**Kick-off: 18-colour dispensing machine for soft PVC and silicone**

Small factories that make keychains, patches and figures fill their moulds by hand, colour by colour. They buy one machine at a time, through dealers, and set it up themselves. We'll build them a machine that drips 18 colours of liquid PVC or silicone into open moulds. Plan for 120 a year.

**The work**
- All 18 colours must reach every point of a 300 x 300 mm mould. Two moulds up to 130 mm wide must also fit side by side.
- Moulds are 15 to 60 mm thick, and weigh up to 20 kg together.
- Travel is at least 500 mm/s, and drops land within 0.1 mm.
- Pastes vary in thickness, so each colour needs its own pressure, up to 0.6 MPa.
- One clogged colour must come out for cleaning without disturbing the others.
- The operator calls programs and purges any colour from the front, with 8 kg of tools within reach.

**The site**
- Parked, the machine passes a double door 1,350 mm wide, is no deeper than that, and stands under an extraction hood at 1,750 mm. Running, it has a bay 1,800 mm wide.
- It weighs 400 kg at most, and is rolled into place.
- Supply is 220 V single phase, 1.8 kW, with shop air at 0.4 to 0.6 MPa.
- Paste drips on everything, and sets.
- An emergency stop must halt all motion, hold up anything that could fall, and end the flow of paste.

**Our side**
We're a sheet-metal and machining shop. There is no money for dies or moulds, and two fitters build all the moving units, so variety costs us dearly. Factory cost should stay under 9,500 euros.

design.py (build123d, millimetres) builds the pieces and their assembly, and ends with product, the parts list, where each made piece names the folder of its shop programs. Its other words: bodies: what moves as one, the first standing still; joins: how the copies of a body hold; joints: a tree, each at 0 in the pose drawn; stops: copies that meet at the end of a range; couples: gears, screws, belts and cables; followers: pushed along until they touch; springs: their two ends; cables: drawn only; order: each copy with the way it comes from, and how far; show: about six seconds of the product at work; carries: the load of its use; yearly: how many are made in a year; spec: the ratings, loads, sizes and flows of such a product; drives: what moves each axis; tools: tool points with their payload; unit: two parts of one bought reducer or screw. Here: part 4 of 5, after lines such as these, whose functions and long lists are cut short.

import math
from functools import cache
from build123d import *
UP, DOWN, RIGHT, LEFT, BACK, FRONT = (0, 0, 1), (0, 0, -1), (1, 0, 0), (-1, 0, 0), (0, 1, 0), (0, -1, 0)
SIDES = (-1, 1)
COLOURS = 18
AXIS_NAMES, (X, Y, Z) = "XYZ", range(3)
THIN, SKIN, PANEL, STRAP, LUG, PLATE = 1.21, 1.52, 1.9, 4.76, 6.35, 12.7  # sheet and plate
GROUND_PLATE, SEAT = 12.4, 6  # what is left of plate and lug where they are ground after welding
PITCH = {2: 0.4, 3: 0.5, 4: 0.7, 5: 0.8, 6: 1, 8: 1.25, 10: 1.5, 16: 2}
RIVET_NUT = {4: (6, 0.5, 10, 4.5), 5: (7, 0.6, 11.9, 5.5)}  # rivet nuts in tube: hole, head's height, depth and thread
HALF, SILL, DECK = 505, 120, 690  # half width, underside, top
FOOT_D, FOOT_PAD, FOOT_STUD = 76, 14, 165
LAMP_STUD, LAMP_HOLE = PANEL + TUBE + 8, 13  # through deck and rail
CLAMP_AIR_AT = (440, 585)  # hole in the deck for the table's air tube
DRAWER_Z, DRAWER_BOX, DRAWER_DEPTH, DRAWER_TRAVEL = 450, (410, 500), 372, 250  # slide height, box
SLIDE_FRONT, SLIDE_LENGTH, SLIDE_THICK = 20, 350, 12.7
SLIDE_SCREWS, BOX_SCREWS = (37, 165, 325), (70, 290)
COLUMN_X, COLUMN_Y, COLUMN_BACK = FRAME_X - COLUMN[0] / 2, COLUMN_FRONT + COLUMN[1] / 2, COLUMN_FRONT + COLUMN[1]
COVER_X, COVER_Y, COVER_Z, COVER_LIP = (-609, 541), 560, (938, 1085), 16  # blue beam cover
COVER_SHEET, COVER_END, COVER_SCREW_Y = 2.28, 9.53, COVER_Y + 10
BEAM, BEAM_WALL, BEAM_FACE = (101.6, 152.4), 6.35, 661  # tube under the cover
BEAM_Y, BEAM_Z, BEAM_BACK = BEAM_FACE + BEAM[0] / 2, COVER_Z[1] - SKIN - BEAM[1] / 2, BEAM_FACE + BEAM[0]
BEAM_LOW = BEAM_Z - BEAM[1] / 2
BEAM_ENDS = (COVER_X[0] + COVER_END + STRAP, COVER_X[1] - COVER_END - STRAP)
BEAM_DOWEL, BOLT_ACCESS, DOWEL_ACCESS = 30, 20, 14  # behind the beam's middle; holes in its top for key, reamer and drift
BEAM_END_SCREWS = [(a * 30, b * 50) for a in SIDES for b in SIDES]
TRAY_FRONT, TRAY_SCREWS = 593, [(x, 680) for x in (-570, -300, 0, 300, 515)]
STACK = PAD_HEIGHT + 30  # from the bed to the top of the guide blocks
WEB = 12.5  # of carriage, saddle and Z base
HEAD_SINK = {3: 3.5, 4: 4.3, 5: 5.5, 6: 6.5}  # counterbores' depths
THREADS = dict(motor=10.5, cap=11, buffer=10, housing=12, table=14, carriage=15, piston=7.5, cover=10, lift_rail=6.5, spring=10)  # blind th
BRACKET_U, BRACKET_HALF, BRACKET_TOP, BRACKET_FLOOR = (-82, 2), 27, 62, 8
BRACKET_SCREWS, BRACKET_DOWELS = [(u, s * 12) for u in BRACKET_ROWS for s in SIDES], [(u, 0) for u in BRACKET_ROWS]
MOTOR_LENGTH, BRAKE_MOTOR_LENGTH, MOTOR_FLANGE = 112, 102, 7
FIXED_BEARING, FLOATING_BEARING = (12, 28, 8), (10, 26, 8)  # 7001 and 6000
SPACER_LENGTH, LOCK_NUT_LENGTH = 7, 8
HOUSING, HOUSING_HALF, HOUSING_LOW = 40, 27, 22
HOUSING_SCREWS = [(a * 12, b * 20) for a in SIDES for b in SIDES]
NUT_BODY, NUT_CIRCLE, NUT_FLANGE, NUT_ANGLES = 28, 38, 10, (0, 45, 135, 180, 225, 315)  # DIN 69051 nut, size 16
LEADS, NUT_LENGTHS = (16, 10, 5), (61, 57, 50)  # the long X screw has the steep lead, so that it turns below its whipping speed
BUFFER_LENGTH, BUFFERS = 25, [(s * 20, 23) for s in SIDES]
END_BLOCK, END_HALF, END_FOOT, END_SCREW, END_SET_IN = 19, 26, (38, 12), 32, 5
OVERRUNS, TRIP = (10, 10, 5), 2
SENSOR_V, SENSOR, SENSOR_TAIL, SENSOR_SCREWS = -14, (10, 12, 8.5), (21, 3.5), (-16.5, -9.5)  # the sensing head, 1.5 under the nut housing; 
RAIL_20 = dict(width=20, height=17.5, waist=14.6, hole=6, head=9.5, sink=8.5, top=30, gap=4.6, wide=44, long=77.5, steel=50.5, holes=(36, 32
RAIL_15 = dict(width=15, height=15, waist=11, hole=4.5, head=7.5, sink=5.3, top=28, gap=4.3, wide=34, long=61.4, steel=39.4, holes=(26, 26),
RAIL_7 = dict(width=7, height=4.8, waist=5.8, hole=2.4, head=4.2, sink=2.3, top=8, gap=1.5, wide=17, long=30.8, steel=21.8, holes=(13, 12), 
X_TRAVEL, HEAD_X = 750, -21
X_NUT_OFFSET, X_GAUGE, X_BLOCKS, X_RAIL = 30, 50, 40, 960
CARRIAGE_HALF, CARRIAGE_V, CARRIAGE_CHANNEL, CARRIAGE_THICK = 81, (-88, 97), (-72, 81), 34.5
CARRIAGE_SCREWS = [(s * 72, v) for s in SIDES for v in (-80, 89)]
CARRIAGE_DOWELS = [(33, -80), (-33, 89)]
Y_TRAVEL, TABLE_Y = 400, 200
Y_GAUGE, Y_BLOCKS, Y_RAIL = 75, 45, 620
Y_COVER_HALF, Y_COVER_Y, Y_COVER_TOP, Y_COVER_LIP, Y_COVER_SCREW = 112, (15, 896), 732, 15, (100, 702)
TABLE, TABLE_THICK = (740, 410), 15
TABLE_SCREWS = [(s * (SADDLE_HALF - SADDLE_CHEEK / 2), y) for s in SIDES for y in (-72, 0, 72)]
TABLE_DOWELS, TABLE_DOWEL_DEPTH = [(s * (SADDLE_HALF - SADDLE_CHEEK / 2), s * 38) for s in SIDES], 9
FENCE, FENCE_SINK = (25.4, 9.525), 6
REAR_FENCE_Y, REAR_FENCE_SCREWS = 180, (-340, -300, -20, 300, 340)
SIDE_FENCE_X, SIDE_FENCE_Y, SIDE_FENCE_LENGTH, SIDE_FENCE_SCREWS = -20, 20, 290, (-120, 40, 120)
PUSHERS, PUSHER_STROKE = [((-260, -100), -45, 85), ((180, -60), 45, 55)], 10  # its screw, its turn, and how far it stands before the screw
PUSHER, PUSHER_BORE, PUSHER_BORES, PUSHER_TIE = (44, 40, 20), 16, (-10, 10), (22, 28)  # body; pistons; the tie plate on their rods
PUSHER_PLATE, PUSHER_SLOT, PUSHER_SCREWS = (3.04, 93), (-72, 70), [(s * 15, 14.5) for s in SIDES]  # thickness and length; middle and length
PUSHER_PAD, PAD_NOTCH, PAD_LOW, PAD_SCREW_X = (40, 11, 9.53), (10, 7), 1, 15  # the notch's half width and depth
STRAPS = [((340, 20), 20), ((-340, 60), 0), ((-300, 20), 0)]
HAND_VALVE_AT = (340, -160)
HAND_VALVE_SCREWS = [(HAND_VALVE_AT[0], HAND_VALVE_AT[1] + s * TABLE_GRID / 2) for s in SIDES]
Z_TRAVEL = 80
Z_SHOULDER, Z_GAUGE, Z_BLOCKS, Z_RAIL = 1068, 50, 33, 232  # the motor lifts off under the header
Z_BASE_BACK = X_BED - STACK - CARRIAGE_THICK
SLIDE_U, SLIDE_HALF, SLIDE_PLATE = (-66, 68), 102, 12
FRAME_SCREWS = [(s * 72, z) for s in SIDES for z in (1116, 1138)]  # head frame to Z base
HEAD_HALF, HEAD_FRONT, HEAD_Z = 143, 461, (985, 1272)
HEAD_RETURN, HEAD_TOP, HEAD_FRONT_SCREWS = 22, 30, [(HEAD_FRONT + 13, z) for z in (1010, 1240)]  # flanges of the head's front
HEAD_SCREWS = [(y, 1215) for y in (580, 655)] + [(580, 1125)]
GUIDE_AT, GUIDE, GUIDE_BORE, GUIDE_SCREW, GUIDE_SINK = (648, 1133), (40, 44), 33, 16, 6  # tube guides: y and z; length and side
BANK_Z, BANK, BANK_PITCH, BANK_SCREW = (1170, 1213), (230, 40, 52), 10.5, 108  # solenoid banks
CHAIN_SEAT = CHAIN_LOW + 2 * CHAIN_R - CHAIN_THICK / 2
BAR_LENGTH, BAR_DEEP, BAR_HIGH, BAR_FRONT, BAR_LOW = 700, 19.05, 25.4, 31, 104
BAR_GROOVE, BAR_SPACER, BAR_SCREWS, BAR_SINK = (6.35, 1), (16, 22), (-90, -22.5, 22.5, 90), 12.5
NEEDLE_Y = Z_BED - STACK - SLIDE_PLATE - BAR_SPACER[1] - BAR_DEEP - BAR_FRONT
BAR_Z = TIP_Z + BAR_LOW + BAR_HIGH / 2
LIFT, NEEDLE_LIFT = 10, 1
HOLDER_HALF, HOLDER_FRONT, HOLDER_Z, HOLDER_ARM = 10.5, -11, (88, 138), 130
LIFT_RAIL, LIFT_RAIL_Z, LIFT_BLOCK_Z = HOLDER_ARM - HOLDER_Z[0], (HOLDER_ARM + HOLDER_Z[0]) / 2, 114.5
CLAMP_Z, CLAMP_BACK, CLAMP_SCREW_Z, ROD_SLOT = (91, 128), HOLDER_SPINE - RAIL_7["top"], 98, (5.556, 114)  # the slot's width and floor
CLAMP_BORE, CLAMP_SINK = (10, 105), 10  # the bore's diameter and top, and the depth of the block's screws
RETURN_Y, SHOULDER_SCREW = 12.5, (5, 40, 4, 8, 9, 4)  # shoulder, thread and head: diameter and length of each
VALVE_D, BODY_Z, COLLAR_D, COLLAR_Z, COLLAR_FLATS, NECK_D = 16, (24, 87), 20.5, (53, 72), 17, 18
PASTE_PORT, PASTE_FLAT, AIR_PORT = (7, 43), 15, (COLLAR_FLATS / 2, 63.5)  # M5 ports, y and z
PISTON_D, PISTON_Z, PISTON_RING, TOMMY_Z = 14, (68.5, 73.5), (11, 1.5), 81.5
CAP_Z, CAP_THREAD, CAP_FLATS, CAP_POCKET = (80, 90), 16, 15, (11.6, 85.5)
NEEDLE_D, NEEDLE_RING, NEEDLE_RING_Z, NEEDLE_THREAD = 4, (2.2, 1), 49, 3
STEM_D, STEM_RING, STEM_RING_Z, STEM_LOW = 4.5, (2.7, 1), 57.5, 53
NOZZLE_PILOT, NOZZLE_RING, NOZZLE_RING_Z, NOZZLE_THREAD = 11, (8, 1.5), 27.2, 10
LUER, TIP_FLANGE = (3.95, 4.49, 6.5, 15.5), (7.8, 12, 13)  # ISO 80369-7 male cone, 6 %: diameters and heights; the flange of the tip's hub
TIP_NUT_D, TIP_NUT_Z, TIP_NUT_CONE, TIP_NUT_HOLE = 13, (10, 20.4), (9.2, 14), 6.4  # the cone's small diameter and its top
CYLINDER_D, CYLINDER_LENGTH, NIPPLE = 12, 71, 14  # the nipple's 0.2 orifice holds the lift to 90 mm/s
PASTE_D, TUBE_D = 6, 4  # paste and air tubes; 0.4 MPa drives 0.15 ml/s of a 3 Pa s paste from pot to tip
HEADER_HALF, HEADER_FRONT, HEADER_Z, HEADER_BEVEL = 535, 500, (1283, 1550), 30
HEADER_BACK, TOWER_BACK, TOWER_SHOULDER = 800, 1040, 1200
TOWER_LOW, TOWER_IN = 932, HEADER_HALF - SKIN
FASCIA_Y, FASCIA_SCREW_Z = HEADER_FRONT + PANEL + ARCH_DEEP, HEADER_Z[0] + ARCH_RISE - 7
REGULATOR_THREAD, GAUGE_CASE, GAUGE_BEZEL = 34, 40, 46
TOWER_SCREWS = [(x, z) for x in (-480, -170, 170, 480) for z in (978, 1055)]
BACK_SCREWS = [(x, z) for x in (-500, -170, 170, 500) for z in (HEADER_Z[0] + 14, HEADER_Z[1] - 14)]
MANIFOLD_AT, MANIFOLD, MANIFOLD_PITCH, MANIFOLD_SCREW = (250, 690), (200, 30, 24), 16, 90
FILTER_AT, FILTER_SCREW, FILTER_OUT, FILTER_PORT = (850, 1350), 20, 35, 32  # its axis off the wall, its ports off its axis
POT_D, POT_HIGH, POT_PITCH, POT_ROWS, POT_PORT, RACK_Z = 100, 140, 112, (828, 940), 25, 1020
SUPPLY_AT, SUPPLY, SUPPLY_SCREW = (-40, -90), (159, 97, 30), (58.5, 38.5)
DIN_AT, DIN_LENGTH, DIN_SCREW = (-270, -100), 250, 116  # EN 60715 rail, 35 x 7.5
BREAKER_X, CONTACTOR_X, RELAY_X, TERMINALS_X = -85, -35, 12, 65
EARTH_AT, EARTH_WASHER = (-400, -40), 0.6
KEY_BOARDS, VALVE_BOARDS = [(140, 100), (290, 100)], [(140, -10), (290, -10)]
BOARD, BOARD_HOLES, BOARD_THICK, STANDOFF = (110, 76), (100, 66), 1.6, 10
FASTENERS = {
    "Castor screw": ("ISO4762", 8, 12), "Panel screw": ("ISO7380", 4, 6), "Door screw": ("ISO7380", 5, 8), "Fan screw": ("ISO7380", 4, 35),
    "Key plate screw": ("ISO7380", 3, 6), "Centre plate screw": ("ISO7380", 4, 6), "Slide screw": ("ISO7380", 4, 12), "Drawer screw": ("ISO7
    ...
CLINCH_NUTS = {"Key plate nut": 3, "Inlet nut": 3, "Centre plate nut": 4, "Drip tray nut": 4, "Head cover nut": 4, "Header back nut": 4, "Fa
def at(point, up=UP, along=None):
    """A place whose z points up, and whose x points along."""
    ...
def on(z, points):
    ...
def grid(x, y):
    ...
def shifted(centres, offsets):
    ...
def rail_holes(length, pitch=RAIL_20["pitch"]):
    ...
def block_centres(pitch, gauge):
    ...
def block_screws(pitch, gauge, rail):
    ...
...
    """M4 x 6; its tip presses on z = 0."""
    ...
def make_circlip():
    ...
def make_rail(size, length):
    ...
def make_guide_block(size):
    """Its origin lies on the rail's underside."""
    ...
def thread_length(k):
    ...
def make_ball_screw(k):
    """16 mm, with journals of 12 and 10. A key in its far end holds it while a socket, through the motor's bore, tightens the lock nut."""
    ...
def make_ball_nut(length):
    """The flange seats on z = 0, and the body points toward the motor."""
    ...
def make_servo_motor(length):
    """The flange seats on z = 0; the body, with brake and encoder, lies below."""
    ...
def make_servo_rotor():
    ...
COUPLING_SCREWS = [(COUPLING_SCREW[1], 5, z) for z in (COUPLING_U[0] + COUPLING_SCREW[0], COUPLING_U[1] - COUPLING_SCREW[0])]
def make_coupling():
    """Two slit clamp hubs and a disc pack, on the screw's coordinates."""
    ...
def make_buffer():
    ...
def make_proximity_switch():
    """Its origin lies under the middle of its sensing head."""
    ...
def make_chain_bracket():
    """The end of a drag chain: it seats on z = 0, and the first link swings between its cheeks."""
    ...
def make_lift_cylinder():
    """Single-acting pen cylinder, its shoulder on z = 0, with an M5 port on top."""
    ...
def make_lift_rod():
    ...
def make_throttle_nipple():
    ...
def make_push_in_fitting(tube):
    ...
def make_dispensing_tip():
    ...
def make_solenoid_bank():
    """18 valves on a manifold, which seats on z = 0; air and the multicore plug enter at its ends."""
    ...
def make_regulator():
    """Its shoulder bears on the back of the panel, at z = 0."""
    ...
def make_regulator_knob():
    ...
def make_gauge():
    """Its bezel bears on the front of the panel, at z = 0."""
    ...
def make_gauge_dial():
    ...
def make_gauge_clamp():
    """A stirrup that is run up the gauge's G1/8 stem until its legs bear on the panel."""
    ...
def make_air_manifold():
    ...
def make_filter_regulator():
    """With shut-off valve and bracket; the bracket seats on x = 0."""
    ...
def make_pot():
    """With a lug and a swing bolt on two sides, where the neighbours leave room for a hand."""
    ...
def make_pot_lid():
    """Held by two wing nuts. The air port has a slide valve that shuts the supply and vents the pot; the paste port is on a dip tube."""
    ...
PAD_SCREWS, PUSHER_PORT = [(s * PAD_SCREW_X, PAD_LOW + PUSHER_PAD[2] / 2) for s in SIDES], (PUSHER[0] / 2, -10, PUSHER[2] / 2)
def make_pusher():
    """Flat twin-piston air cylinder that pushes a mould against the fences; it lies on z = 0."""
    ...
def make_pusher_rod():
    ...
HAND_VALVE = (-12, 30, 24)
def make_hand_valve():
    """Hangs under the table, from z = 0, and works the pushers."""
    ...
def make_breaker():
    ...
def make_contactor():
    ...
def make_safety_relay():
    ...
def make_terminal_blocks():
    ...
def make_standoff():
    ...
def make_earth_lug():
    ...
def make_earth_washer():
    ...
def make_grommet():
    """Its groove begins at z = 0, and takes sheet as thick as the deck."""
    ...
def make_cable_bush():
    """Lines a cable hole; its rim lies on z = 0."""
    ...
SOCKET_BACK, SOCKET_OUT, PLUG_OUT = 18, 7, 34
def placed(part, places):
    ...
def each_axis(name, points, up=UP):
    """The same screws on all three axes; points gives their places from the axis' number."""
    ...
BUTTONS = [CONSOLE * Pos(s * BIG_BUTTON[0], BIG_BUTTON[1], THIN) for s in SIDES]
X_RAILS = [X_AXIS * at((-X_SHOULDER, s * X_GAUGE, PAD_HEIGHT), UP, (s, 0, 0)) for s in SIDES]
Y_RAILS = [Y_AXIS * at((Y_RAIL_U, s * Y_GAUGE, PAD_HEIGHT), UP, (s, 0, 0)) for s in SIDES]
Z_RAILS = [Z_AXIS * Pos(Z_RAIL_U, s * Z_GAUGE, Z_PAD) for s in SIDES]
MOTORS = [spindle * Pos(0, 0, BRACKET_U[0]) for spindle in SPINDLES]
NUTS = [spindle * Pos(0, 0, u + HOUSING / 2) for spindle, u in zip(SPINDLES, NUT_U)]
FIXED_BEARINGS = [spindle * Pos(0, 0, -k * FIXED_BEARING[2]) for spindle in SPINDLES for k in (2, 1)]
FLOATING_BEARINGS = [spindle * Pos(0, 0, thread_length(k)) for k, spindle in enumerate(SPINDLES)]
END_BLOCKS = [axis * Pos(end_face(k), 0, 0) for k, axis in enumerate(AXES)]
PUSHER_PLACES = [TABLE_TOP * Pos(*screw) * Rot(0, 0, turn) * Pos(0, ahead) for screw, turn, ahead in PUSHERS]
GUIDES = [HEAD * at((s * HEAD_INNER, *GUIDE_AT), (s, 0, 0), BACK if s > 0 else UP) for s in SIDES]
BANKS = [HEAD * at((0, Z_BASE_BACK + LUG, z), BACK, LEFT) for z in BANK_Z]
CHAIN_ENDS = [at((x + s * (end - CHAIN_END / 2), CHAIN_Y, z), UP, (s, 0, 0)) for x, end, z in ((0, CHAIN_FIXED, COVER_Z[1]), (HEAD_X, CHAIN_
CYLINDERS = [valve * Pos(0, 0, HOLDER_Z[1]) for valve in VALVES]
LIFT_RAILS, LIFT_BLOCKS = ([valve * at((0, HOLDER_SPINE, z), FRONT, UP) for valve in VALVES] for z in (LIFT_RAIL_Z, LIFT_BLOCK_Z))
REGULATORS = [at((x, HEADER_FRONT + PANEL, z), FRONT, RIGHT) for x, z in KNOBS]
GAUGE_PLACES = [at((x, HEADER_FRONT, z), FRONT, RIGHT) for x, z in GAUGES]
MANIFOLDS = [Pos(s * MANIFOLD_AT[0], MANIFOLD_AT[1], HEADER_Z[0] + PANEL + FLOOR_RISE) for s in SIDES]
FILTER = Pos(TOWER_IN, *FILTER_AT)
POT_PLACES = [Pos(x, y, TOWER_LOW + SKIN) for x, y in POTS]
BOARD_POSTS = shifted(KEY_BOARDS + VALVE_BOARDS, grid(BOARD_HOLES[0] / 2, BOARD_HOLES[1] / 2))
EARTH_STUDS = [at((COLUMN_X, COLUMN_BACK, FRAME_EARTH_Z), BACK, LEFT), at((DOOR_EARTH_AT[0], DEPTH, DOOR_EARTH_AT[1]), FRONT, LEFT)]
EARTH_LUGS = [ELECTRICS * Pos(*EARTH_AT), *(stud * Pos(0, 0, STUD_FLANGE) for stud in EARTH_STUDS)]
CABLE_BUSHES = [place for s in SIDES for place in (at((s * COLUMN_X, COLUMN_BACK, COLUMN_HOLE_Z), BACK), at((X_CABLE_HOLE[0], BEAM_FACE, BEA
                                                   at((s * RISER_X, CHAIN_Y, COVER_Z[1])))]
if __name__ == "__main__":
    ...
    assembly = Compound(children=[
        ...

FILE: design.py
        ELECTRICS * Pos(DIN_AT[0] + BREAKER_X, DIN_AT[1]) * make_breaker(),  # Breaker-1
        ELECTRICS * Pos(DIN_AT[0] + CONTACTOR_X, DIN_AT[1]) * make_contactor(),  # Contactor-1
        ELECTRICS * Pos(DIN_AT[0] + RELAY_X, DIN_AT[1]) * make_safety_relay(),  # Safety relay-1
        ELECTRICS * Pos(DIN_AT[0] + TERMINALS_X, DIN_AT[1]) * make_terminal_blocks(),  # Terminal blocks-1
        *placed(make_weld_stud(), EARTH_STUDS),  # Earth stud
        *placed(make_earth_lug(), EARTH_LUGS),  # Earth lug
        *placed(make_earth_washer(), [lug * Pos(0, 0, 1) for lug in EARTH_LUGS]),  # Earth washer
        *placed(make_nut(5, 8, 4.7), [lug * Pos(0, 0, 1 + EARTH_WASHER) for lug in EARTH_LUGS[1:]]),  # Earth nut
        *screws("Earth screw", on(1 + EARTH_WASHER, [EARTH_AT]), UP, ELECTRICS),  # Earth screw
        *placed(make_standoff(), [ELECTRICS * Pos(*p) for p in BOARD_POSTS]),  # Standoff
        *placed(make_key_board(), [ELECTRICS * Pos(*p, STANDOFF) for p in KEY_BOARDS]),  # Key board
        *placed(make_valve_board(), [ELECTRICS * Pos(*p, STANDOFF) for p in VALVE_BOARDS]),  # Valve board
        *screws("Board screw", on(STANDOFF + BOARD_THICK, BOARD_POSTS), UP, ELECTRICS),  # Board screw
        Pos(0, BEAM_Y, BEAM_Z) * make_beam(),  # Beam-1
        *placed(make_x_rail_pad(), [rail * Pos(s * X_RAIL / 4, 0, 0) for s in SIDES for rail in X_RAILS]),  # X rail pad
        *placed(make_bracket_seat(), AXES[:Z]),  # Bracket seat
        *placed(make_end_seat(), END_BLOCKS[:Z]),  # End seat
        *placed(make_dowel(5, 2 * SEAT), [axis * Pos(u, v, -SEAT) for k, axis in enumerate(AXES) for u, v in drive_dowels(k)]),  # Drive dowel
        *placed(make_beam_end(), [Pos(BEAM_ENDS[0] - STRAP, BEAM_Y, BEAM_Z), Pos(BEAM_ENDS[1], BEAM_Y, BEAM_Z)]),  # Beam end
        *placed(make_dowel(8, 16), [Pos(s * COLUMN_X, BEAM_Y + BEAM_DOWEL, BEAM_LOW - 10) for s in SIDES]),  # Beam dowel
        *screws("Beam bolt", [(x, BEAM_Y + y, BEAM_LOW + BEAM_WALL) for x, y in COLUMN_BOLTS]),  # Beam bolt
        Location() * make_beam_cover(),  # Beam cover-1
        *placed(make_cover_end(), [Pos(x, 0, 0) for x in COVER_END_X]),  # Cover end
        *[screw for s, x in zip(SIDES, COVER_X) for screw in screws("Cover end screw", [(x, BEAM_Y + y, BEAM_Z + z) for y, z in BEAM_END_SCREWS], (s, 0, 0))],  # Cover end screw
        *[screw for s, z in zip(SIDES, COVER_Z) for screw in screws("Beam cover screw", [(x, COVER_SCREW_Y, z) for x in COVER_END_X], (0, 0, s))],  # Beam cover screw
        Pos(0, 0, COVER_Z[1] - SKIN) * make_chain_tray(),  # Chain tray-1
        *screws("Tray screw", on(COVER_Z[1], TRAY_SCREWS)),  # Tray screw
        Y_AXIS * Pos(0, 0, -SEAT) * make_y_bed(),  # Y bed-1
        *placed(make_y_rail_pad(), Y_RAILS),  # Y rail pad
        *screws("Bed screw", on(-SEAT, BED_SCREWS), UP, Y_AXIS),  # Bed screw
        *placed(make_dowel(6, 20), [Y_AXIS * Pos(u, v, -SEAT - 20) for u, v in BED_DOWELS]),  # Bed dowel
        Location() * make_y_cover(),  # Y cover-1
        Pos(0, 0, Y_COVER_TOP - Y_COVER_LIP) * make_y_cover_liner(),  # Y cover liner-1
        *[screw for b, y in zip(SIDES, Y_COVER_Y) for screw in screws("Y cover screw", [(s * Y_COVER_SCREW[0], y, Y_COVER_SCREW[1]) for s in SIDES], (0, b, 0))],  # Y cover screw
        *placed(make_rail(RAIL_20, X_RAIL), X_RAILS),  # X rail
        *placed(make_rail(RAIL_20, Y_RAIL), Y_RAILS),  # Y rail
        *placed(make_rail(RAIL_15, Z_RAIL), Z_RAILS),  # Z rail
        *[s for rail in X_RAILS for s in screws("X rail screw", [(u, 0, RAIL_20["height"] - RAIL_20["sink"]) for u in rail_holes(X_RAIL)], UP, rail)],  # X rail screw
        *[s for rail in Y_RAILS for s in screws("Y rail screw", [(u, 0, RAIL_20["height"] - RAIL_20["sink"]) for u in rail_holes(Y_RAIL)], UP, rail)],  # Y rail screw
        *[s for rail in Z_RAILS for s in screws("Z rail screw", [(u, 0, RAIL_15["height"] - RAIL_15["sink"]) for u in rail_holes(Z_RAIL)], UP, rail)],  # Z rail screw
        *placed(make_guide_block(RAIL_20), [CARRIAGE * Pos(u, v, -RAIL_20["top"]) for u, v in block_centres(X_BLOCKS, X_GAUGE)]),  # X block
        *placed(make_guide_block(RAIL_20), [SADDLE * Pos(u, v, -RAIL_20["top"]) for u, v in block_centres(Y_BLOCKS, Y_GAUGE)]),  # Y block
        *placed(make_guide_block(RAIL_15), [SLIDE * Pos(u, v, -RAIL_15["top"]) for u, v in block_centres(Z_BLOCKS, Z_GAUGE)]),  # Z block
        *screws("X block screw", on(WEB - HEAD_SINK[5], block_screws(X_BLOCKS, X_GAUGE, RAIL_20)), UP, CARRIAGE),  # X block screw
        *screws("Y block screw", on(WEB - HEAD_SINK[5], block_screws(Y_BLOCKS, Y_GAUGE, RAIL_20)), UP, SADDLE),  # Y block screw
        *screws("Z block screw", on(SLIDE_PLATE - HEAD_SINK[4], block_screws(Z_BLOCKS, Z_GAUGE, RAIL_15)), UP, SLIDE),  # Z block screw
        *placed(make_motor_bracket(), AXES),  # Motor bracket
        *each_axis("Bracket screw", lambda k: on(BRACKET_FLOOR, BRACKET_SCREWS)),  # Bracket screw
        *placed(make_inner_ring(*FIXED_BEARING), FIXED_BEARINGS),  # Fixed bearing inner
        *placed(make_outer_ring(*FIXED_BEARING), FIXED_BEARINGS),  # Fixed bearing outer
        *placed(make_bearing_cap(), SPINDLES),  # Bearing cap
        *each_axis("Cap screw", lambda k: across(CAP_TOP, CAP_SCREWS), RIGHT),  # Cap screw
        *placed(make_bearing_spacer(), [spindle * Pos(0, 0, -2 * FIXED_BEARING[2] - SPACER_LENGTH) for spindle in SPINDLES]),  # Bearing spacer
        *placed(make_nut(FIXED_BEARING[0], 17, LOCK_NUT_LENGTH), [spindle * Pos(0, 0, -2 * FIXED_BEARING[2] - SPACER_LENGTH - LOCK_NUT_LENGTH) for spindle in SPINDLES]),  # Lock nut
        *placed(make_coupling(), SPINDLES),  # Coupling
        *[s for spindle in SPINDLES for s in screws("Coupling screw", COUPLING_SCREWS, BACK, spindle)],  # Coupling screw
        *placed(make_servo_motor(MOTOR_LENGTH), MOTORS[:2]),  # Servo motor
        *placed(make_servo_rotor(), MOTORS[:2]),  # Servo rotor
        MOTORS[2] * make_servo_motor(BRAKE_MOTOR_LENGTH),  # Brake motor-1
        MOTORS[2] * make_servo_rotor(),  # Brake motor rotor-1
        *each_axis("Motor screw", lambda k: across(BRACKET_U[0] - MOTOR_FLANGE, MOTOR_SCREWS), LEFT),  # Motor screw
        SPINDLES[0] * make_ball_screw(X),  # X ball screw-1
        SPINDLES[1] * make_ball_screw(Y),  # Y ball screw-1
        SPINDLES[2] * make_ball_screw(Z),  # Z ball screw-1
        NUTS[0] * make_ball_nut(NUT_LENGTHS[X]),  # X ball nut-1
        NUTS[1] * make_ball_nut(NUT_LENGTHS[Y]),  # Y ball nut-1
        NUTS[2] * make_ball_nut(NUT_LENGTHS[Z]),  # Z ball nut-1
        *placed(make_nut_housing(), [axis * Pos(u, 0, 0) for axis, u in zip(AXES, NUT_U)]),  # Nut housing
        *each_axis("Nut screw", lambda k: across(NUT_U[k] + HOUSING / 2 + NUT_FLANGE, NUT_SCREWS), RIGHT),  # Nut screw
        *each_axis("Housing screw", lambda k: on(STACK + (WEB, WEB, SLIDE_PLATE)[k] - HEAD_SINK[6], shifted([(NUT_U[k], 0)], HOUSING_SCREWS))),  # Housing screw
        *placed(make_end_block(), END_BLOCKS),  # End block
        *[s for end in END_BLOCKS for s in screws("End block screw", on(END_FOOT[1], END_SCREWS), UP, end)],  # End block screw
        *placed(make_inner_ring(*FLOATING_BEARING), FLOATING_BEARINGS),  # Floating bearing inner
        *placed(make_outer_ring(*FLOATING_BEARING), FLOATING_BEARINGS),  # Floating bearing outer
        *placed(make_circlip(), [place * Pos(0, 0, FLOATING_BEARING[2]) for place in FLOATING_BEARINGS]),  # Circlip
        *placed(make_buffer(), [axis * at(p, way) for k, axis in enumerate(AXES) for u, way in ((BRACKET_U[1], RIGHT), (end_face(k), LEFT)) for p in across(u, BUFFERS)]),  # Buffer
        *placed(make_proximity_switch(), [axis * Pos(*p) for k, axis in enumerate(AXES) for p in sensors(k)]),  # Proximity switch
        *each_axis("Sensor screw", lambda k: on(SENSOR_TAIL[1], sensor_screws(k))),  # Sensor screw
        SADDLE * make_saddle(),  # Saddle-1
        TABLE_TOP * make_table(),  # Table-1
        *placed(make_dowel(6, 20), [TABLE_TOP * Pos(x, y, -TABLE_THICK - 12) for x, y in TABLE_DOWELS]),  # Table dowel
        *screws("Table screw", on(0, TABLE_SCREWS), UP, TABLE_TOP),  # Table screw
        TABLE_TOP * Pos(0, REAR_FENCE_Y) * make_rear_fence(),  # Rear fence-1
        TABLE_TOP * at((SIDE_FENCE_X, SIDE_FENCE_Y, 0), UP, BACK) * make_side_fence(),  # Side fence-1
        *screws("Fence screw", on(FENCE[1] - FENCE_SINK, FENCE_SCREWS), UP, TABLE_TOP),  # Fence screw
        *placed(make_slotted_strap(), [TABLE_TOP * Pos(*screw) * Rot(0, 0, turn) for screw, turn in STRAPS]),  # Slotted strap
        *screws("Strap screw", on(STRAP, [screw for screw, _ in STRAPS]), UP, TABLE_TOP),  # Strap screw
        *placed(make_pusher(), PUSHER_PLACES),  # Pusher
        *placed(make_pusher_rod(), PUSHER_PLACES),  # Pusher rod
        *placed(make_pusher_pad(), [place * Pos(0, PUSHER_TIE[1], PAD_LOW) for place in PUSHER_PLACES]),  # Pusher pad
        *[s for place in PUSHER_PLACES for s in screws("Pusher pad screw", [(x, PUSHER_TIE[1] + PUSHER_PAD[1], z) for x, z in PAD_SCREWS], BACK, place)],  # Pusher pad screw
        *placed(make_pusher_plate(), PUSHER_PLACES),  # Pusher plate
        *[s for place in PUSHER_PLACES for s in screws("Pusher plate screw", [(x, -PUSHER[1] / 2 - PUSHER_PLATE[0], z) for x, z in PUSHER_SCREWS], FRONT, place)],  # Pusher plate screw
        *screws("Pusher screw", on(PUSHER_PLATE[0], [screw for screw, _, _ in PUSHERS]), UP, TABLE_TOP),  # Pusher screw
        TABLE_TOP * Pos(*HAND_VALVE_AT, -TABLE_THICK) * make_hand_valve(),  # Hand valve-1
        *screws("Hand valve screw", on(8 - TABLE_THICK - HAND_VALVE[2], HAND_VALVE_SCREWS), DOWN, TABLE_TOP),  # Hand valve screw
        CARRIAGE * make_x_carriage(),  # X carriage-1
        *placed(make_dowel(6, 20), [CARRIAGE * Pos(u, v, CARRIAGE_THICK - 12) for u, v in CARRIAGE_DOWELS]),  # Carriage dowel
        Z_AXIS * make_z_base(),  # Z base-1
        *screws("Z base screw", on(CARRIAGE_THICK + WEB, CARRIAGE_SCREWS), UP, CARRIAGE),  # Z base screw
        HEAD * make_head_frame(),  # Head frame-1
        *screws("Head frame screw", [(x, Z_BASE_BACK + LUG, z) for x, z in FRAME_SCREWS], BACK, HEAD),  # Head frame screw
        *placed(make_solenoid_bank(), BANKS),  # Solenoid bank
        *[screw for bank in BANKS for screw in screws("Bank screw", [(s * BANK_SCREW, 0, 12) for s in SIDES], UP, bank)],  # Bank screw
        *placed(make_tube_guide(), GUIDES),  # Tube guide
        *[s for guide in GUIDES for s in screws("Guide screw", on(GUIDE[0] - GUIDE_SINK, GUIDE_SCREWS), UP, guide)],  # Guide screw
        HEAD * make_head_cover(),  # Head cover-1
        *placed(make_head_side(), [HEAD * Pos(s * (HEAD_HALF - SKIN / 2), 0, 0) for s in SIDES]),  # Head side
        *[screw for s in SIDES for screw in screws("Head side screw", [(s * HEAD_HALF, y, z) for y, z in HEAD_SCREWS], (s, 0, 0), HEAD)],  # Head side screw
        *[screw for s in SIDES for screw in screws("Head cover screw", [(s * HEAD_HALF, y, z) for y, z in HEAD_FRONT_SCREWS], (s, 0, 0), HEAD)],  # Head cover screw
        *[nut for s in SIDES for nut in clinch_nuts("Head cover nut", [(s * (HEAD_INNER - SKIN), y, z) for y, z in HEAD_FRONT_SCREWS], (-s, 0, 0), HEAD)],  # Head cover nut
        *placed(make_chain_bracket(), CHAIN_ENDS),  # Chain bracket
        *screws("Chain screw", on(COVER_Z[1] + 2.5, CHAIN_FIXED_SCREWS) + [(HEAD_X + x, y, CHAIN_SEAT + 2.5) for x, y in CHAIN_MOVING_SCREWS]),  # Chain screw
        SLIDE * make_z_slide(),  # Z slide-1
        *placed(make_bar_spacer(), [SLIDE * Pos(BAR_U, v, SLIDE_PLATE) for v in BAR_SCREWS]),  # Bar spacer
        Pos(HEAD_X, NEEDLE_Y + BAR_MIDDLE, BAR_Z) * make_valve_bar(),  # Valve bar-1
        *screws("Bar screw", [(x, NEEDLE_Y + BAR_FRONT + BAR_SINK, BAR_Z) for x in BAR_SCREWS], FRONT, HEAD),  # Bar screw
        *placed(make_valve_holder(), VALVES),  # Valve holder
        *[s for valve in VALVES for s in screws("Holder screw", [(0, BAR_MIDDLE, BAR_LOW + BAR_HIGH - BAR_GROOVE[1] + FASTENERS["Holder screw"][2])], UP, valve)],  # Holder screw
        *placed(make_rail(RAIL_7, LIFT_RAIL), LIFT_RAILS),  # Lift rail
        *[s for rail in LIFT_RAILS for s in screws("Lift rail screw", [(u, 0, RAIL_7["height"] - RAIL_7["sink"]) for u in rail_holes(LIFT_RAIL, RAIL_7["pitch"])], UP, rail)],  # Lift rail screw
        *placed(make_guide_block(RAIL_7), LIFT_BLOCKS),  # Lift block
        *placed(make_valve_clamp(), VALVES),  # Valve clamp
        *[s for valve in VALVES for s in screws("Lift block screw", [(x, HOLDER_FRONT + CLAMP_SINK, z) for x, z in LIFT_BLOCK_SCREWS], FRONT, valve)],  # Lift block screw
        *placed(make_lift_cylinder(), CYLINDERS),  # Lift cylinder
        *placed(make_lift_rod(), CYLINDERS),  # Lift rod
        *placed(make_throttle_nipple(), [cylinder * Pos(0, 0, CYLINDER_LENGTH) for cylinder in CYLINDERS]),  # Throttle nipple
        *placed(make_return_spring(), [valve * Pos(0, RETURN_Y, HOLDER_Z[1]) for valve in VALVES]),  # Return spring
        *placed(make_shoulder_screw(), [valve * Pos(0, RETURN_Y, CLAMP_Z[1]) for valve in VALVES]),  # Spring screw
        *placed(make_brass_tipped_screw(), [valve * at((0, -SPIGOT[0] / 2, CLAMP_SCREW_Z), FRONT) for valve in VALVES]),  # Clamp screw
        *placed(make_valve_body(), VALVES),  # Valve body
        *placed(make_valve_cap(), VALVES),  # Valve cap
        *placed(make_nozzle(), VALVES),  # Nozzle
        *placed(make_o_ring(*NOZZLE_RING), [valve * Pos(0, 0, NOZZLE_RING_Z) for valve in VALVES]),  # Nozzle ring
        *placed(make_dispensing_tip(), VALVES),  # Dispensing tip
        *placed(make_tip_nut(), VALVES),  # Tip nut
        *placed(make_push_in_fitting(PASTE_D), [valve * at((0, *PASTE_PORT), BACK, RIGHT) for valve in VALVES]),  # Paste fitting
        *placed(make_push_in_fitting(TUBE_D), [valve * at((0, *AIR_PORT), BACK, RIGHT) for valve in VALVES]),  # Air fitting
        *placed(make_needle(), VALVES),  # Needle
        *placed(make_piston(), VALVES),  # Piston
        *placed(make_o_ring(*PISTON_RING), [valve * Pos(0, 0, PISTON_RING_Z) for valve in VALVES]),  # Piston ring
        *placed(make_o_ring(*NEEDLE_RING), [valve * Pos(0, 0, NEEDLE_RING_Z) for valve in VALVES]),  # Needle ring
        *placed(make_o_ring(*STEM_RING), [valve * Pos(0, 0, STEM_RING_Z) for valve in VALVES]),  # Stem ring
        *placed(make_needle_spring(), [valve * Pos(0, 0, PISTON_Z[1]) for valve in VALVES]),  # Needle spring
        *placed(make_tower_side(), [Pos(s * (HEADER_HALF - SKIN / 2), 0, 0) for s in SIDES]),  # Tower side
        Location() * make_tower_wall(),  # Tower wall-1
        *screws("Tower screw", [(x, BEAM_BACK + PANEL, z) for x, z in TOWER_SCREWS], BACK),  # Tower screw
        Location() * make_header_face(),  # Header face-1
        Pos(0, HEADER_FRONT + PANEL, ARCH_CENTRE) * make_arch_strip(),  # Arch strip-1
        Pos(0, FASCIA_Y, HEADER_Z[0] + PANEL) * make_fascia(),  # Fascia-1
        Pos(0, 0, FASCIA_SCREW_Z) * make_fascia_clip(),  # Fascia clip-1
        *clinch_nuts("Fascia nut", [(0, FASCIA_Y + 2 * SKIN, FASCIA_SCREW_Z)], BACK),  # Fascia nut
        *screws("Fascia screw", [(0, FASCIA_Y, FASCIA_SCREW_Z)], FRONT),  # Fascia screw
        Location() * make_header_tie(),  # Header tie-1
        Pos(0, HEADER_BACK, 0) * make_header_back(),  # Header back-1
        *screws("Header back screw", [(x, HEADER_BACK + THIN, z) for x, z in BACK_SCREWS], BACK),  # Header back screw
        *clinch_nuts("Header back nut", [(x, HEADER_BACK - PANEL, z) for x, z in BACK_SCREWS], FRONT),  # Header back nut
        Pos(0, 0, TOWER_LOW) * make_pot_shelf(),  # Pot shelf-1
        Pos(0, 0, RACK_Z) * make_pot_rack(),  # Pot rack-1
        *placed(make_regulator(), REGULATORS),  # Regulator
        *placed(make_regulator_knob(), REGULATORS),  # Regulator knob
        *placed(make_nut(REGULATOR_THREAD, 39, 6), [place * Pos(0, 0, PANEL) for place in REGULATORS]),  # Regulator nut
        *placed(make_gauge(), GAUGE_PLACES),  # Gauge
        *placed(make_gauge_dial(), GAUGE_PLACES),  # Gauge dial
        *placed(make_gauge_clamp(), GAUGE_PLACES),  # Gauge clamp
        *placed(make_air_manifold(), MANIFOLDS),  # Air manifold
        *[screw for manifold in MANIFOLDS for screw in screws("Manifold screw", [(s * MANIFOLD_SCREW, 0, MANIFOLD[2]) for s in SIDES], UP, manifold)],  # Manifold screw
        *[nut for manifold in MANIFOLDS for nut in clinch_nuts("Manifold nut", [(s * MANIFOLD_SCREW, 0, -PANEL) for s in SIDES], DOWN, manifold)],  # Manifold nut
        FILTER * make_filter_regulator(),  # Filter regulator-1
        *screws("Filter screw", [(SKIN, s * FILTER_SCREW, 0) for s in SIDES], RIGHT, FILTER),  # Filter screw
        *placed(make_grommet(), [at((*CLAMP_AIR_AT, DECK), DOWN), at((TOWER_IN - FILTER_OUT, HEADER_BACK + THIN, FILTER_AT[1]), FRONT)]),  # Grommet
        *placed(make_cable_bush(), CABLE_BUSHES),  # Cable bush

        *placed(make_pot(), POT_PLACES),  # Pot
        *placed(make_pot_lid(), POT_PLACES),  # Pot lid
    ])


# ---------------------------------------------------------------- Pieces

WHITE, BLUE, BLACK = "#dcdcda paint", "#0b6fe0 paint", "black plastic"
TUBE_STEEL, SHEET_STEEL, ALUMINIUM, STAINLESS = "mild steel S235", "steel DC01", "aluminium 6061-T6", "stainless steel 303"
MADE = {
    (TUBE_STEEL, WHITE): ["Corner plate", "Leg", "Low side rail", "Cross rail", "Column", "Front side rail", "Rear side rail", "Bed rail", "Deck bearer", "Bed seat", "Slide carrier", "Column cap",
                          "Cover lug", "Panel lug", "Beam", "X rail pad", "Beam end", "Y bed", "Y rail pad", "Bracket seat", "End seat"],
    (TUBE_STEEL, "#55575a paint"): ["Cross bar"],
    (SHEET_STEEL, WHITE): ["Floor", "Front skin", "Rear skin", "Side skin", "Deck", "Console end", "Rear door", "Y cover", "Tower side", "Tower wall", "Header face",
                           "Arch strip", "Fascia", "Fascia clip", "Header tie", "Header back", "Pot shelf", "Pot rack", "Console front", "Recess floor", "Pendant holder", "Y cover liner"],
    (SHEET_STEEL, BLUE): ["Lower panel", "Drawer front", "Drawer box", "Centre plate", "Beam cover", "Chain tray", "Head cover", "Head side"],
    (ALUMINIUM, BLUE): ["Cover end"],
    ("aluminium 5052-H32", "aluminium"): ["Electrical plate", "Head frame"],
    ("stainless steel 304", "stainless steel"): ["Drip tray", "Left key plate", "Right key plate", "Slotted strap", "Pusher plate", "Needle spring", "Return spring"],
    (ALUMINIUM, "aluminium"): ["Motor bracket", "Bearing cap", "Nut housing", "End block", "Table", "Rear fence", "Side fence", "X carriage", "Z base", "Z slide", "Bar spacer",
                               "Valve bar", "Valve holder", "Valve clamp", "Pusher pad"],
    (ALUMINIUM, "black anodised aluminium"): ["Saddle"],
    (STAINLESS, "stainless steel"): ["Bearing spacer", "Valve body", "Valve cap", "Nozzle", "Piston", "Tip nut"],
    ("stainless steel 420", "stainless steel"): ["Needle"],
    ("acetal (POM)", "white plastic"): ["Tube guide"],
    ("FR4", "green plastic"): ["Key board", "Valve board"],
}


def male(d, z0, z1, pitch=None):
    return {"male": True, "d": d, "pitch": pitch or PITCH[d], "from": [0, 0, z0], "to": [0, 0, z1]}


def female(d, z0, z1, pitch=None):
    return {**male(d, z0, z1, pitch), "male": False}


def sockets(d, points, way, depth):
    return [{"male": False, "d": d, "pitch": PITCH[d], "from": list(p), "to": list(Vector(p) + Vector(way) * depth)} for p in points]


def bought(name, finish, material, grams, *threads):
    return {"bought": name, "finish": finish, "material": material, "grams": grams, **({"threads": list(threads)} if threads else {})}


def unit(name, **parts):
    """The parts of one bought unit."""
    return {part.replace("_", " "): bought(name, *words) for part, words in parts.items()}


def block_threads(rail):
    return sockets(rail["thread"], on(rail["top"], grid(rail["holes"][0] / 2, rail["holes"][1] / 2)), DOWN, rail["deep"])


def rivet_nut(d, grams):
    _, _, deep, thread = RIVET_NUT[d]
    return bought(f"blind rivet nut M{d}, reduced head, sheet 0.5-3, steel", "zinc steel", "steel", grams, female(d, thread - deep, -deep))


def ball_screw_set(k, nut_grams):
    axis, lead, length = AXIS_NAMES[k], LEADS[k], thread_length(k) + 62
    name = f"ball screw 16 x {lead}, C5, {length:.0f} long, with nut and machined ends"
    return {f"{axis} ball screw": bought(name, "steel", "steel", round(1.4 * length), male(12, -22, -36, 1)), f"{axis} ball nut": bought(name, "steel", "steel", nut_grams)}


STEEL, CHROME, PLASTIC = ("steel", "steel"), ("chrome", "brass"), (BLACK, "PA6")
PLANNED_THREADS = {
    "Valve body": [female(NOZZLE_THREAD, BODY_BORE[0][1], BODY_BORE[1][1], 1), female(CAP_THREAD, BODY_Z[1], BODY_BORE[-2][1], 1)],
    "Nozzle": [male(NOZZLE_THREAD, PILOT_TOP + NOZZLE_RELIEF[1], NOZZLE_TOP, 1), male(NOZZLE_THREAD, NOZZLE_FLANGE[0] - NOZZLE_RELIEF[1], LUER[3], 1)],
    "Tip nut": [female(NOZZLE_THREAD, TIP_NUT_Z[1], TIP_NUT_THREAD, 1)],
    "Valve cap": [male(CAP_THREAD, CAP_RELIEF[1], CAP_Z[0], 1)],
    "Needle": [male(NEEDLE_THREAD, NEEDLE_RELIEF[2], NEEDLE_TOP)],
    "Piston": [female(NEEDLE_THREAD, PISTON_Z[0], PISTON_Z[0] + THREADS["piston"])],
}
PIECES = {
    **{name: {"folder": name.lower().replace(" ", "_"), "material": material, "finish": finish, **({"threads": PLANNED_THREADS[name]} if name in PLANNED_THREADS else {})}
       for (material, finish), names in MADE.items() for name in names},
    **{name: {"bought": f"{standard} M{d}x{length}", "finish": "zinc steel" if standard in ("ISO7380", "ISO10642") else "blackened steel"} for name, (standard, d, length) in FASTENERS.items()},
    **{name: {"bought": f"CLINCH M{d}"} for name, d in CLINCH_NUTS.items()},
    "Slide nut": rivet_nut(4, 1.1),
    "Electrical plate nut": rivet_nut(5, 1.6),
    "Foot nut": {"bought": "ISO4032 M16"},
    "Fan nut": {"bought": "ISO10511 M4"},
    "Lamp nut": {"bought": "ISO4035 M12x1"},
    "Earth nut": {"bought": "ISO4032 M5"},
    "Earth stud": bought("weld stud M5 x 12, ISO 13918 PT, steel 4.8, copper plated", "copper plated steel", TUBE_STEEL, 1.6, male(5, 2, 12)),
    "Beam dowel": {"bought": "ISO2338 8x16"},
    "Table dowel": {"bought": "ISO2338 6x20"},
    "Carriage dowel": {"bought": "ISO2338 6x20"},
    "Bed dowel": {"bought": "ISO2338 6x20"},
    "Drive dowel": {"bought": "ISO2338 5x12"},
    "Nozzle ring": bought("O-ring 8 x 1.5, FKM", "black rubber", "rubber FKM", 0.1),
    "Piston ring": bought("O-ring 11 x 1.5, NBR", "black rubber", "rubber NBR", 0.08),
    "Needle ring": bought("O-ring 2.2 x 1, FKM", "black rubber", "rubber FKM", 0.015),
    "Stem ring": bought("O-ring 2.7 x 1, FKM", "black rubber", "rubber FKM", 0.02),
    "Clamp screw": bought("set screw with brass tip M4 x 6, socket 2", "blackened steel", "steel", 0.35, male(4, 0.9, 6)),
    "Spring screw": bought("shoulder screw ISO 7379, 5 x 40, M4, 12.9", "blackened steel", "steel", 8.6, male(SHOULDER_SCREW[2], -2, -SHOULDER_SCREW[3])),
    **unit("levelling foot M16 x 120 with a 76 mm pad, 8 kN", Foot=("chrome", "steel", 400, male(16, FOOT_PAD + 37, FOOT_STUD)), Foot_pad=("#e0752c plastic", "PA6", 60)),
    **unit("swivel castor 75 mm, 120 kg", Castor=("zinc steel", "steel", 347), Castor_wheel=("#8d9094 plastic", "PA6", 87)),
    **unit("fan 120 x 25, 24 V 4 W", Fan=(*PLASTIC, 110), Fan_rotor=(*PLASTIC, 60)),
    "Mains inlet": bought("mains inlet IEC 60320 C20, 250 V 16 A", *PLASTIC, 20),
    "Main switch": bought("two-pole mains rocker 16 A 250 V, snapped into a cut-out of 28.5 x 22", *PLASTIC, 14),
    **unit("ball-bearing drawer slide 45 x 350, 30 kg, with a detent that holds it shut", Drawer_slide=("zinc steel", "steel", 290), Drawer_runner=("zinc steel", "steel", 218, *sockets(4, [(x, 0, SLIDE_THICK) for x in BOX_SCREWS], DOWN, 8))),
    "Drawer pull": bought("recessed snap-in pull 108 x 42", "chrome", "ABS", 22),
    "Key": bought("metal push button 16 mm, momentary, 24 V 2 A", *CHROME, 16, male(16, 0, -15, 1)),
    "Power lamp": bought("pilot lamp 16 mm, red LED 24 V 0.4 W", "#5c1218 plastic", "PC", 12, male(16, 0, -15, 1)),
    "Key nut": bought("panel nut M16 x 1", *CHROME, 2, female(16, 0, 3, 1)),
    **unit("emergency stop button 22 mm, latching, 2 NC, 24 V 6 A", Stop_button=("chrome", "zinc", 45, male(22, 0, -14, 1.5)), Stop_head=("#d8202a plastic", "PC", 8)),
    **unit("push button 22 mm, green, spring return, 2 NO, 24 V 6 A", Start_button=("chrome", "zinc", 40, male(22, 0, -14, 1.5)), Start_head=("#12a07a plastic", "PC", 6)),
    "Button nut": bought("panel nut M22 x 1.5", *CHROME, 8, female(22, 0, 5, 1.5)),
    **unit("gooseneck machine lamp, LED 24 V 5 W", Lamp_arm=("black rubber", "steel", 420, male(12, 15 - LAMP_STUD, -LAMP_STUD, 1)), Lamp_collar=("aluminium", "aluminium", 40),
           Lamp_body=("black paint", "aluminium", 130), Lamp_bezel=("aluminium", "aluminium", 50)),
    "Servo drive": bought("AC servo drive 220 V 400 W, 2.8 A rated, 8.4 A peak, with two-channel STO, quick-stop and limit inputs, dynamic brake and brake output", "#3a3d42 plastic", "aluminium", 850),
    "Motion controller": bought("three-axis dispensing controller 24 V 8 W, with pendant port, Ethernet and 5 V serial I/O bus", "#3a3d42 paint", "steel", 520),
    "Teach pendant": bought("teach pendant of the dispensing controller, 24 V 3 W, with screen, jog keys, USB port and 3 m of cable", "#3a3d42 plastic", "ABS", 480),
    "Pendant socket": bought("circular panel socket GX16, 8 pins, 5 A", "nickel", "zinc", 12, male(16, 0, -10, 1), male(16, 1.5, SOCKET_OUT, 1)),
    "Pendant plug": bought("circular cable plug GX16, 8 pins, 5 A", "nickel", "zinc", 20, female(16, 2.5, SOCKET_OUT, 1)),
    "Pendant socket nut": bought("panel nut M16 x 1", *CHROME, 2, female(16, 0, 3, 1)),
    "Network socket": bought("RJ45 panel feed-through for a 22 mm hole", *PLASTIC, 18, male(22, 0, -14, 1.5)),
    "Network socket nut": bought("panel nut M22 x 1.5", *CHROME, 8, female(22, 0, 5, 1.5)),
    "Safety relay": bought("two-channel emergency stop relay 24 V 4 W, monitored reset, 2 NO at once and 2 NO after 0.1 s, 6 A", "#e6c21a plastic", "PA6", 235),
    "Power supply": bought("power supply 220 V to 24 V 6.5 A, 150 W, fused", "aluminium", "aluminium", 480, *sockets(3, on(0, grid(*SUPPLY_SCREW)), UP, 2)),
    "DIN rail": bought("DIN rail EN 60715, 35 x 7.5 x 250", "zinc steel", "steel", 81),
    "Breaker": bought("two-pole circuit breaker C10, 230 V 10 A", "#e4e4e0 plastic", "PA6", 210),
    "Contactor": bought("contactor 230 V 12 A, coil 24 V 3 W, 3 NO and 1 NC mirror contact", "#c9cbcc plastic", "PA6", 330),
    "Terminal blocks": bought("ten DIN terminal blocks 4 mm2, three for earth and four with 2 A fuses, with end clamps", "#9a9da0 plastic", "PA6", 110),
    "Earth lug": bought("ring terminal M5 for 2.5 mm2", "tin", "copper", 2),
    "Earth washer": bought("toothed lock washer DIN 6797 A, M5", "zinc steel", "spring steel", 0.2),
    "Grommet": bought("cable grommet for a 14 mm hole", "black rubber", "rubber EPDM", 1),
    "Cable bush": bought("push-in cable bush for a 36 mm hole", "black rubber", "rubber EPDM", 3),
    "Standoff": bought("standoff M3 x 10, male and female", "brass", "brass", 2, male(3, 0, -5), female(3, STANDOFF, STANDOFF - 6)),
    "X rail": bought(f"profile rail size 20, {X_RAIL} long", *STEEL, round(2.21 * X_RAIL)),
    "Y rail": bought(f"profile rail size 20, {Y_RAIL} long", *STEEL, round(2.21 * Y_RAIL)),
    "Z rail": bought(f"profile rail size 15, {Z_RAIL} long", *STEEL, round(1.45 * Z_RAIL)),
    "X block": bought("ball guide block size 20, 17.8 kN", *STEEL, 300, *block_threads(RAIL_20)),
    "Y block": bought("ball guide block size 20, 17.8 kN", *STEEL, 300, *block_threads(RAIL_20)),
    "Z block": bought("ball guide block size 15, 11.4 kN", *STEEL, 180, *block_threads(RAIL_15)),
    "Lift rail": bought(f"miniature profile rail size 7, {LIFT_RAIL} long, stainless", *STEEL, 9),
    "Lift block": bought("miniature ball guide block size 7, long, preloaded, 1.37 kN, 4.8 N m", *STEEL, 15, *block_threads(RAIL_7)),
    **unit("angular-contact ball bearing 7001, 12 x 28 x 8, sealed, ground for pairing", Fixed_bearing_inner=(*STEEL, 7), Fixed_bearing_outer=(*STEEL, 14)),
    **unit("ball bearing 6000-2Z, 10 x 26 x 8", Floating_bearing_inner=(*STEEL, 6), Floating_bearing_outer=(*STEEL, 13)),
    "Lock nut": bought("self-locking hexagon nut M12 x 1, 17 across flats, with a ground face", "blackened steel", "steel", 9, female(12, 0, LOCK_NUT_LENGTH, 1)),
    "Circlip": {**bought("circlip DIN 471, 10 x 1", "blackened steel", "spring steel", 0.4), "flexible": True},
    "Coupling": bought("disc coupling 32 mm with clamp hubs 14 and 10, 4 N m", "aluminium", "aluminium", 50, *sockets(4, [(x, -0.6, z) for x, _, z in COUPLING_SCREWS], FRONT, 9)),
    **unit("AC servo motor 60 mm, 220 V 400 W, 1.27 N m, 17-bit encoder", Servo_motor=("black paint", "aluminium", 980), Servo_rotor=(*STEEL, 320)),
    **unit("AC servo motor 60 mm, 220 V 200 W, 0.64 N m, 24 V brake, 17-bit encoder", Brake_motor=("black paint", "aluminium", 1020), Brake_motor_rotor=(*STEEL, 280)),
    **ball_screw_set(X, 254),
    **ball_screw_set(Y, 241),
    **ball_screw_set(Z, 220),
    "Buffer": bought("polyurethane buffer 12 x 25 with an M5 stud", "#c9a23a plastic", "TPU", 5, male(5, 0, -8)),
    "Proximity switch": bought("flat inductive proximity switch, 24 V 0.2 W, normally closed, 2.5 mm on all metals", "#e08a1e plastic", "PBT-GF30", 5),
    **unit("flat twin-piston air cylinder 16 x 10, spring return 20 N, 0.7 MPa", Pusher=("aluminium", "aluminium", 85, *sockets(4, [(x, -PUSHER[1] / 2, z) for x, z in PUSHER_SCREWS], BACK, 9)),
           Pusher_rod=("stainless steel", "aluminium", 28, *sockets(4, [(x, PUSHER_TIE[1], z) for x, z in PAD_SCREWS], FRONT, PUSHER_TIE[1] - PUSHER_TIE[0]))),
    "Hand valve": bought("3/2 hand valve, 4 mm ports, 0.8 MPa", "#2a2b2d paint", "aluminium", 130),
    "Solenoid bank": bought("bank of 18 solenoid valves 3/2, 24 V 1 W each, 0.7 MPa, with a multicore plug and a blanking plug", "#d5d6d8 plastic", "aluminium", 850),
    "Chain bracket": bought("end bracket of a 25 x 73 drag chain, R 82.5, with a comb for cable ties", *PLASTIC, 22),
    **unit("pen air cylinder 10 x 10, plain rod end, spring return 5 N, 0.7 MPa", Lift_cylinder=("#e6e7e8 paint", "stainless steel", 26, male(8, 0, -8, 1), female(5, CYLINDER_LENGTH, CYLINDER_LENGTH - 5)),
           Lift_rod=("stainless steel", "stainless steel", 9)),
    "Throttle nipple": bought("push-in fitting M5 for 4 mm tube, with a 0.2 mm orifice and its seal", "#55575a paint", "brass", 4, male(5, 0, -4)),
    "Dispensing tip": bought("dispensing tip 18 G with a flanged Luer hub", "#b9bcc0 plastic", "PP", 0.4),
    "Paste fitting": bought("push-in fitting M5 for 6 mm tube, 10 bar, with its seal", "nickel", "brass", 11, male(5, 0, -4)),
    "Air fitting": bought("push-in fitting M5 for 4 mm tube, 10 bar, with its seal", "nickel", "brass", 8, male(5, 0, -4)),
    **unit("panel air regulator 0.05 to 0.7 MPa, with 4 mm ports", Regulator=("#d0d2d4 paint", "aluminium", 140, male(REGULATOR_THREAD, 0, 11, 1)), Regulator_knob=("#3f5f94 plastic", "acetal (POM)", 14)),
    "Regulator nut": bought("panel nut M34 x 1", "#c8cacc plastic", "acetal (POM)", 4, female(REGULATOR_THREAD, 0, 6, 1)),
    **unit("panel pressure gauge 40 mm, 0 to 1 MPa, G1/8", Gauge=("chrome", "steel", 68, male(9.73, -24, -38, 0.907)), Gauge_dial=("white paint", "aluminium", 2)),
    "Gauge clamp": bought("panel stirrup for a 40 mm gauge, G1/8", "zinc steel", "steel", 28, female(9.73, -26, -31, 0.907)),
    "Air manifold": bought("air manifold with ten push-in outlets and a blanking plug, 1 MPa", "aluminium", "aluminium", 330),
    "Filter regulator": bought("filter regulator G1/4 with shut-off valve and bracket, 1 MPa", "#d0d2d4 paint", "aluminium", 420, *sockets(5, [(0, s * FILTER_SCREW, 0) for s in SIDES], LEFT, 10)),
    **unit("stainless pressure pot 1 litre, 0.7 MPa, with a 3 mm floor, clamped lid, seal, relief valve and 3/2 vent valve", Pot=("stainless steel", "stainless steel", 660), Pot_lid=("aluminium", "aluminium", 330)),
}


# ---------------------------------------------------------------- Bodies and joints

EVERY_VALVE = range(COLOURS)


def copies(name, count, lot=0):
    """The names of so many copies of a piece; lot counts on to the next ones."""
    return [f"{name}-{lot * count + i + 1}" for i in range(count)]


def lot(number, **counts):
    return [copy for name, count in counts.items() for copy in copies(name.replace("_", " "), count, number)]


def motor_parts(k):
    return lot(k, Servo_motor=1, Servo_rotor=1) if k != Z else lot(0, Brake_motor=1, Brake_motor_rotor=1)


def turning(k):
    return [f"{AXIS_NAMES[k]} ball screw-1", motor_parts(k)[1],
            *lot(k, Fixed_bearing_inner=2, Bearing_spacer=1, Lock_nut=1, Coupling=1, Coupling_screw=2, Floating_bearing_inner=1, Circlip=1)]


def travelling(k):
    axis = AXIS_NAMES[k]
    return [f"{axis} ball nut-1", *copies(f"{axis} block", 4), *copies(f"{axis} block screw", 16), *lot(k, Nut_housing=1, Nut_screw=6, Housing_screw=4)]


def rail_screws(k):
    return copies(f"{AXIS_NAMES[k]} rail screw", 2 * len(rail_holes((X_RAIL, Y_RAIL, Z_RAIL)[k])))


def way(frame, vector=UP):
    """A direction of a unit's frame, in the machine's."""
    return [round(c, 6) for c in (frame * Pos(vector)).position - frame.position]


def point(frame, *where):
    return [round(c, 3) for c in (frame * Pos(*where)).position]


# Keys, main switch, regulator knobs, gauge pointers, hand valve, castors, feet, fan and gooseneck move inside their bought units, but have no joints here
BODIES = {
    "frame": ["Deck-1"],
    "table": travelling(Y) + lot(0, Saddle=1, Table=1, Table_dowel=2, Table_screw=6, Rear_fence=1, Side_fence=1, Fence_screw=len(FENCE_SCREWS), Slotted_strap=len(STRAPS), Strap_screw=len(STRAPS),
                                 Pusher=2, Pusher_plate=2, Pusher_plate_screw=4, Pusher_screw=2, Hand_valve=1, Hand_valve_screw=2),
    "carriage": travelling(X) + rail_screws(Z) + lot(1, Chain_bracket=2, Chain_screw=4)
    + lot(0, X_carriage=1, Carriage_dowel=2, Z_base=1, Z_base_screw=4, Z_rail=2, Brake_motor=1, Head_frame=1, Head_frame_screw=4, Solenoid_bank=2, Bank_screw=4, Tube_guide=2,
          Guide_screw=4, Head_side=2, Head_side_screw=6, Head_cover=1, Head_cover_screw=4, Head_cover_nut=4)
    + lot(Z, Motor_bracket=1, Bracket_screw=4, Fixed_bearing_outer=2, Bearing_cap=1, Cap_screw=4, Motor_screw=4, End_block=1, End_block_screw=2, Floating_bearing_outer=1, Buffer=4,
          Drive_dowel=4, Proximity_switch=2, Sensor_screw=4),
    "slide": travelling(Z) + lot(0, Z_slide=1, Bar_spacer=4, Valve_bar=1, Bar_screw=4, Valve_holder=COLOURS, Holder_screw=COLOURS, Lift_cylinder=COLOURS, Throttle_nipple=COLOURS,
                                 Lift_rail=COLOURS, Lift_rail_screw=len(LIFT_RAIL_SCREWS) * COLOURS, Return_spring=COLOURS),
    **{f"{AXIS_NAMES[k]} screw": turning(k) for k in (X, Y, Z)},
    **{f"rod {i + 1}": lot(i, Lift_rod=1) for i in EVERY_VALVE},
    **{f"valve {i + 1}": lot(i, Valve_clamp=1, Lift_block=1, Lift_block_screw=4, Spring_screw=1, Clamp_screw=1, Valve_body=1, Valve_cap=1, Nozzle=1, Nozzle_ring=1, Dispensing_tip=1, Tip_nut=1,
                             Paste_fitting=1, Air_fitting=1, Needle_spring=1) for i in EVERY_VALVE},
    **{f"needle {i + 1}": lot(i, Needle=1, Piston=1, Piston_ring=1, Needle_ring=1, Stem_ring=1) for i in EVERY_VALVE},
    **{f"pusher {i + 1}": lot(i, Pusher_rod=1, Pusher_pad=1, Pusher_pad_screw=2) for i in range(2)},
    "drawer": lot(0, Drawer_box=1, Drawer_front=1, Drawer_pull=1, Drawer_runner=2, Drawer_screw=4),
    "stop head": ["Stop head-1"],
    "start head": ["Start head-1"],
}


def slide(name, base, moves, where, axis, low, high, **more):
    return {"name": name, "type": "slide", "on": base, "moves": moves, "at": where, "axis": list(axis), "range": [low, high], **more}


CARRIERS, RIDERS = ("frame", "frame", "carriage"), ("carriage", "table", "slide")
AXIS_WAYS = (RIGHT, BACK, UP)
WORKING = [(-X_TRAVEL / 2 - HEAD_X, X_TRAVEL / 2 - HEAD_X), (0, Y_TRAVEL), (-Z_TRAVEL, 0)]  # the controller's limits
RANGES = [(low - overrun, high + overrun) for (low, high), overrun in zip(WORKING, OVERRUNS)]
JOINTS = [
    *[slide(AXIS_NAMES[k], CARRIERS[k], RIDERS[k], point(SPINDLES[k], 0, 0, NUT_U[k]), AXIS_WAYS[k], *RANGES[k]) for k in (X, Y, Z)],
    *[{"name": f"{AXIS_NAMES[k]} motor", "type": "hinge", "on": CARRIERS[k], "moves": f"{AXIS_NAMES[k]} screw", "at": point(SPINDLES[k], 0, 0, 0), "axis": list(AXIS_WAYS[k])} for k in (X, Y, Z)],
    *[slide(f"lift {i + 1}", "slide", f"rod {i + 1}", point(CYLINDERS[i], 0, 0, 0), UP, -LIFT, 0) for i in EVERY_VALVE],
    *[slide(f"drop {i + 1}", "slide", f"valve {i + 1}", point(LIFT_BLOCKS[i], 0, 0, RAIL_7["height"] / 2), UP, -LIFT, 0) for i in EVERY_VALVE],
    *[slide(f"open {i + 1}", f"valve {i + 1}", f"needle {i + 1}", point(VALVES[i], 0, 0, PISTON_Z[0]), UP, 0, NEEDLE_LIFT) for i in EVERY_VALVE],
    *[slide(f"push {i + 1}", "table", f"pusher {i + 1}", point(place, 0, 0, PUSHER[2] / 2), way(place, BACK), 0, PUSHER_STROKE) for i, place in enumerate(PUSHER_PLACES)],
    slide("drawer", "frame", "drawer", [0, SLIDE_FRONT, DRAWER_Z], FRONT, 0, DRAWER_TRAVEL),
    *[slide(name, "frame", f"{name} head", point(button, 0, 0, 4), way(button, DOWN), 0, 4) for name, button in zip(("stop", "start"), BUTTONS)],
]
STOPS = [
    *[{"joint": AXIS_NAMES[k], "at": end, "between": [f"Nut housing-{k + 1}", buffer]} for k in (X, Y, Z) for end, buffer in zip(RANGES[k] if k == X else RANGES[k][::-1], copies("Buffer", 4, k)[::2])],
    *[{"joint": f"lift {i + 1}", "at": end, "between": lot(i, Lift_rod=1, Lift_cylinder=1)} for i in EVERY_VALVE for end in (-LIFT, 0)],
    *[{"joint": f"open {i + 1}", "at": 0, "between": lot(i, Needle=1, Nozzle=1)} for i in EVERY_VALVE],
    *[{"joint": f"open {i + 1}", "at": NEEDLE_LIFT, "between": lot(i, Piston=1, Valve_cap=1)} for i in EVERY_VALVE],
    *[{"joint": f"push {i + 1}", "at": end, "between": lot(i, Pusher_rod=1, Pusher=1)} for i in range(2) for end in (0, PUSHER_STROKE)],
    *[{"joint": "drawer", "at": end, "between": ["Drawer runner-1", "Drawer slide-1"]} for end in (0, DRAWER_TRAVEL)],
]

MOTOR_TORQUE, MOTOR_RPM, SCREW_EFFICIENCY, AIR = (1.27, 1.27, 0.64), 3500, 0.9, 0.5  # N m, and MPa
RAPID = 583  # mm/s; the X drive's own speed limit is set to it, so that no command can whip the screw
THRUST = [round(2000 * math.pi * torque * SCREW_EFFICIENCY / lead) for torque, lead in zip(MOTOR_TORQUE, LEADS)]
CYLINDER_FORCE = round(AIR * math.pi * 10**2 / 4 - 7)  # less its own spring at full stroke
PUSHER_FORCE = round(2 * AIR * math.pi * PUSHER_BORE**2 / 4 - 20)
NEEDLE_FORCE = round(AIR * math.pi * (PISTON_D**2 - STEM_D**2) / 4)  # before the needle spring
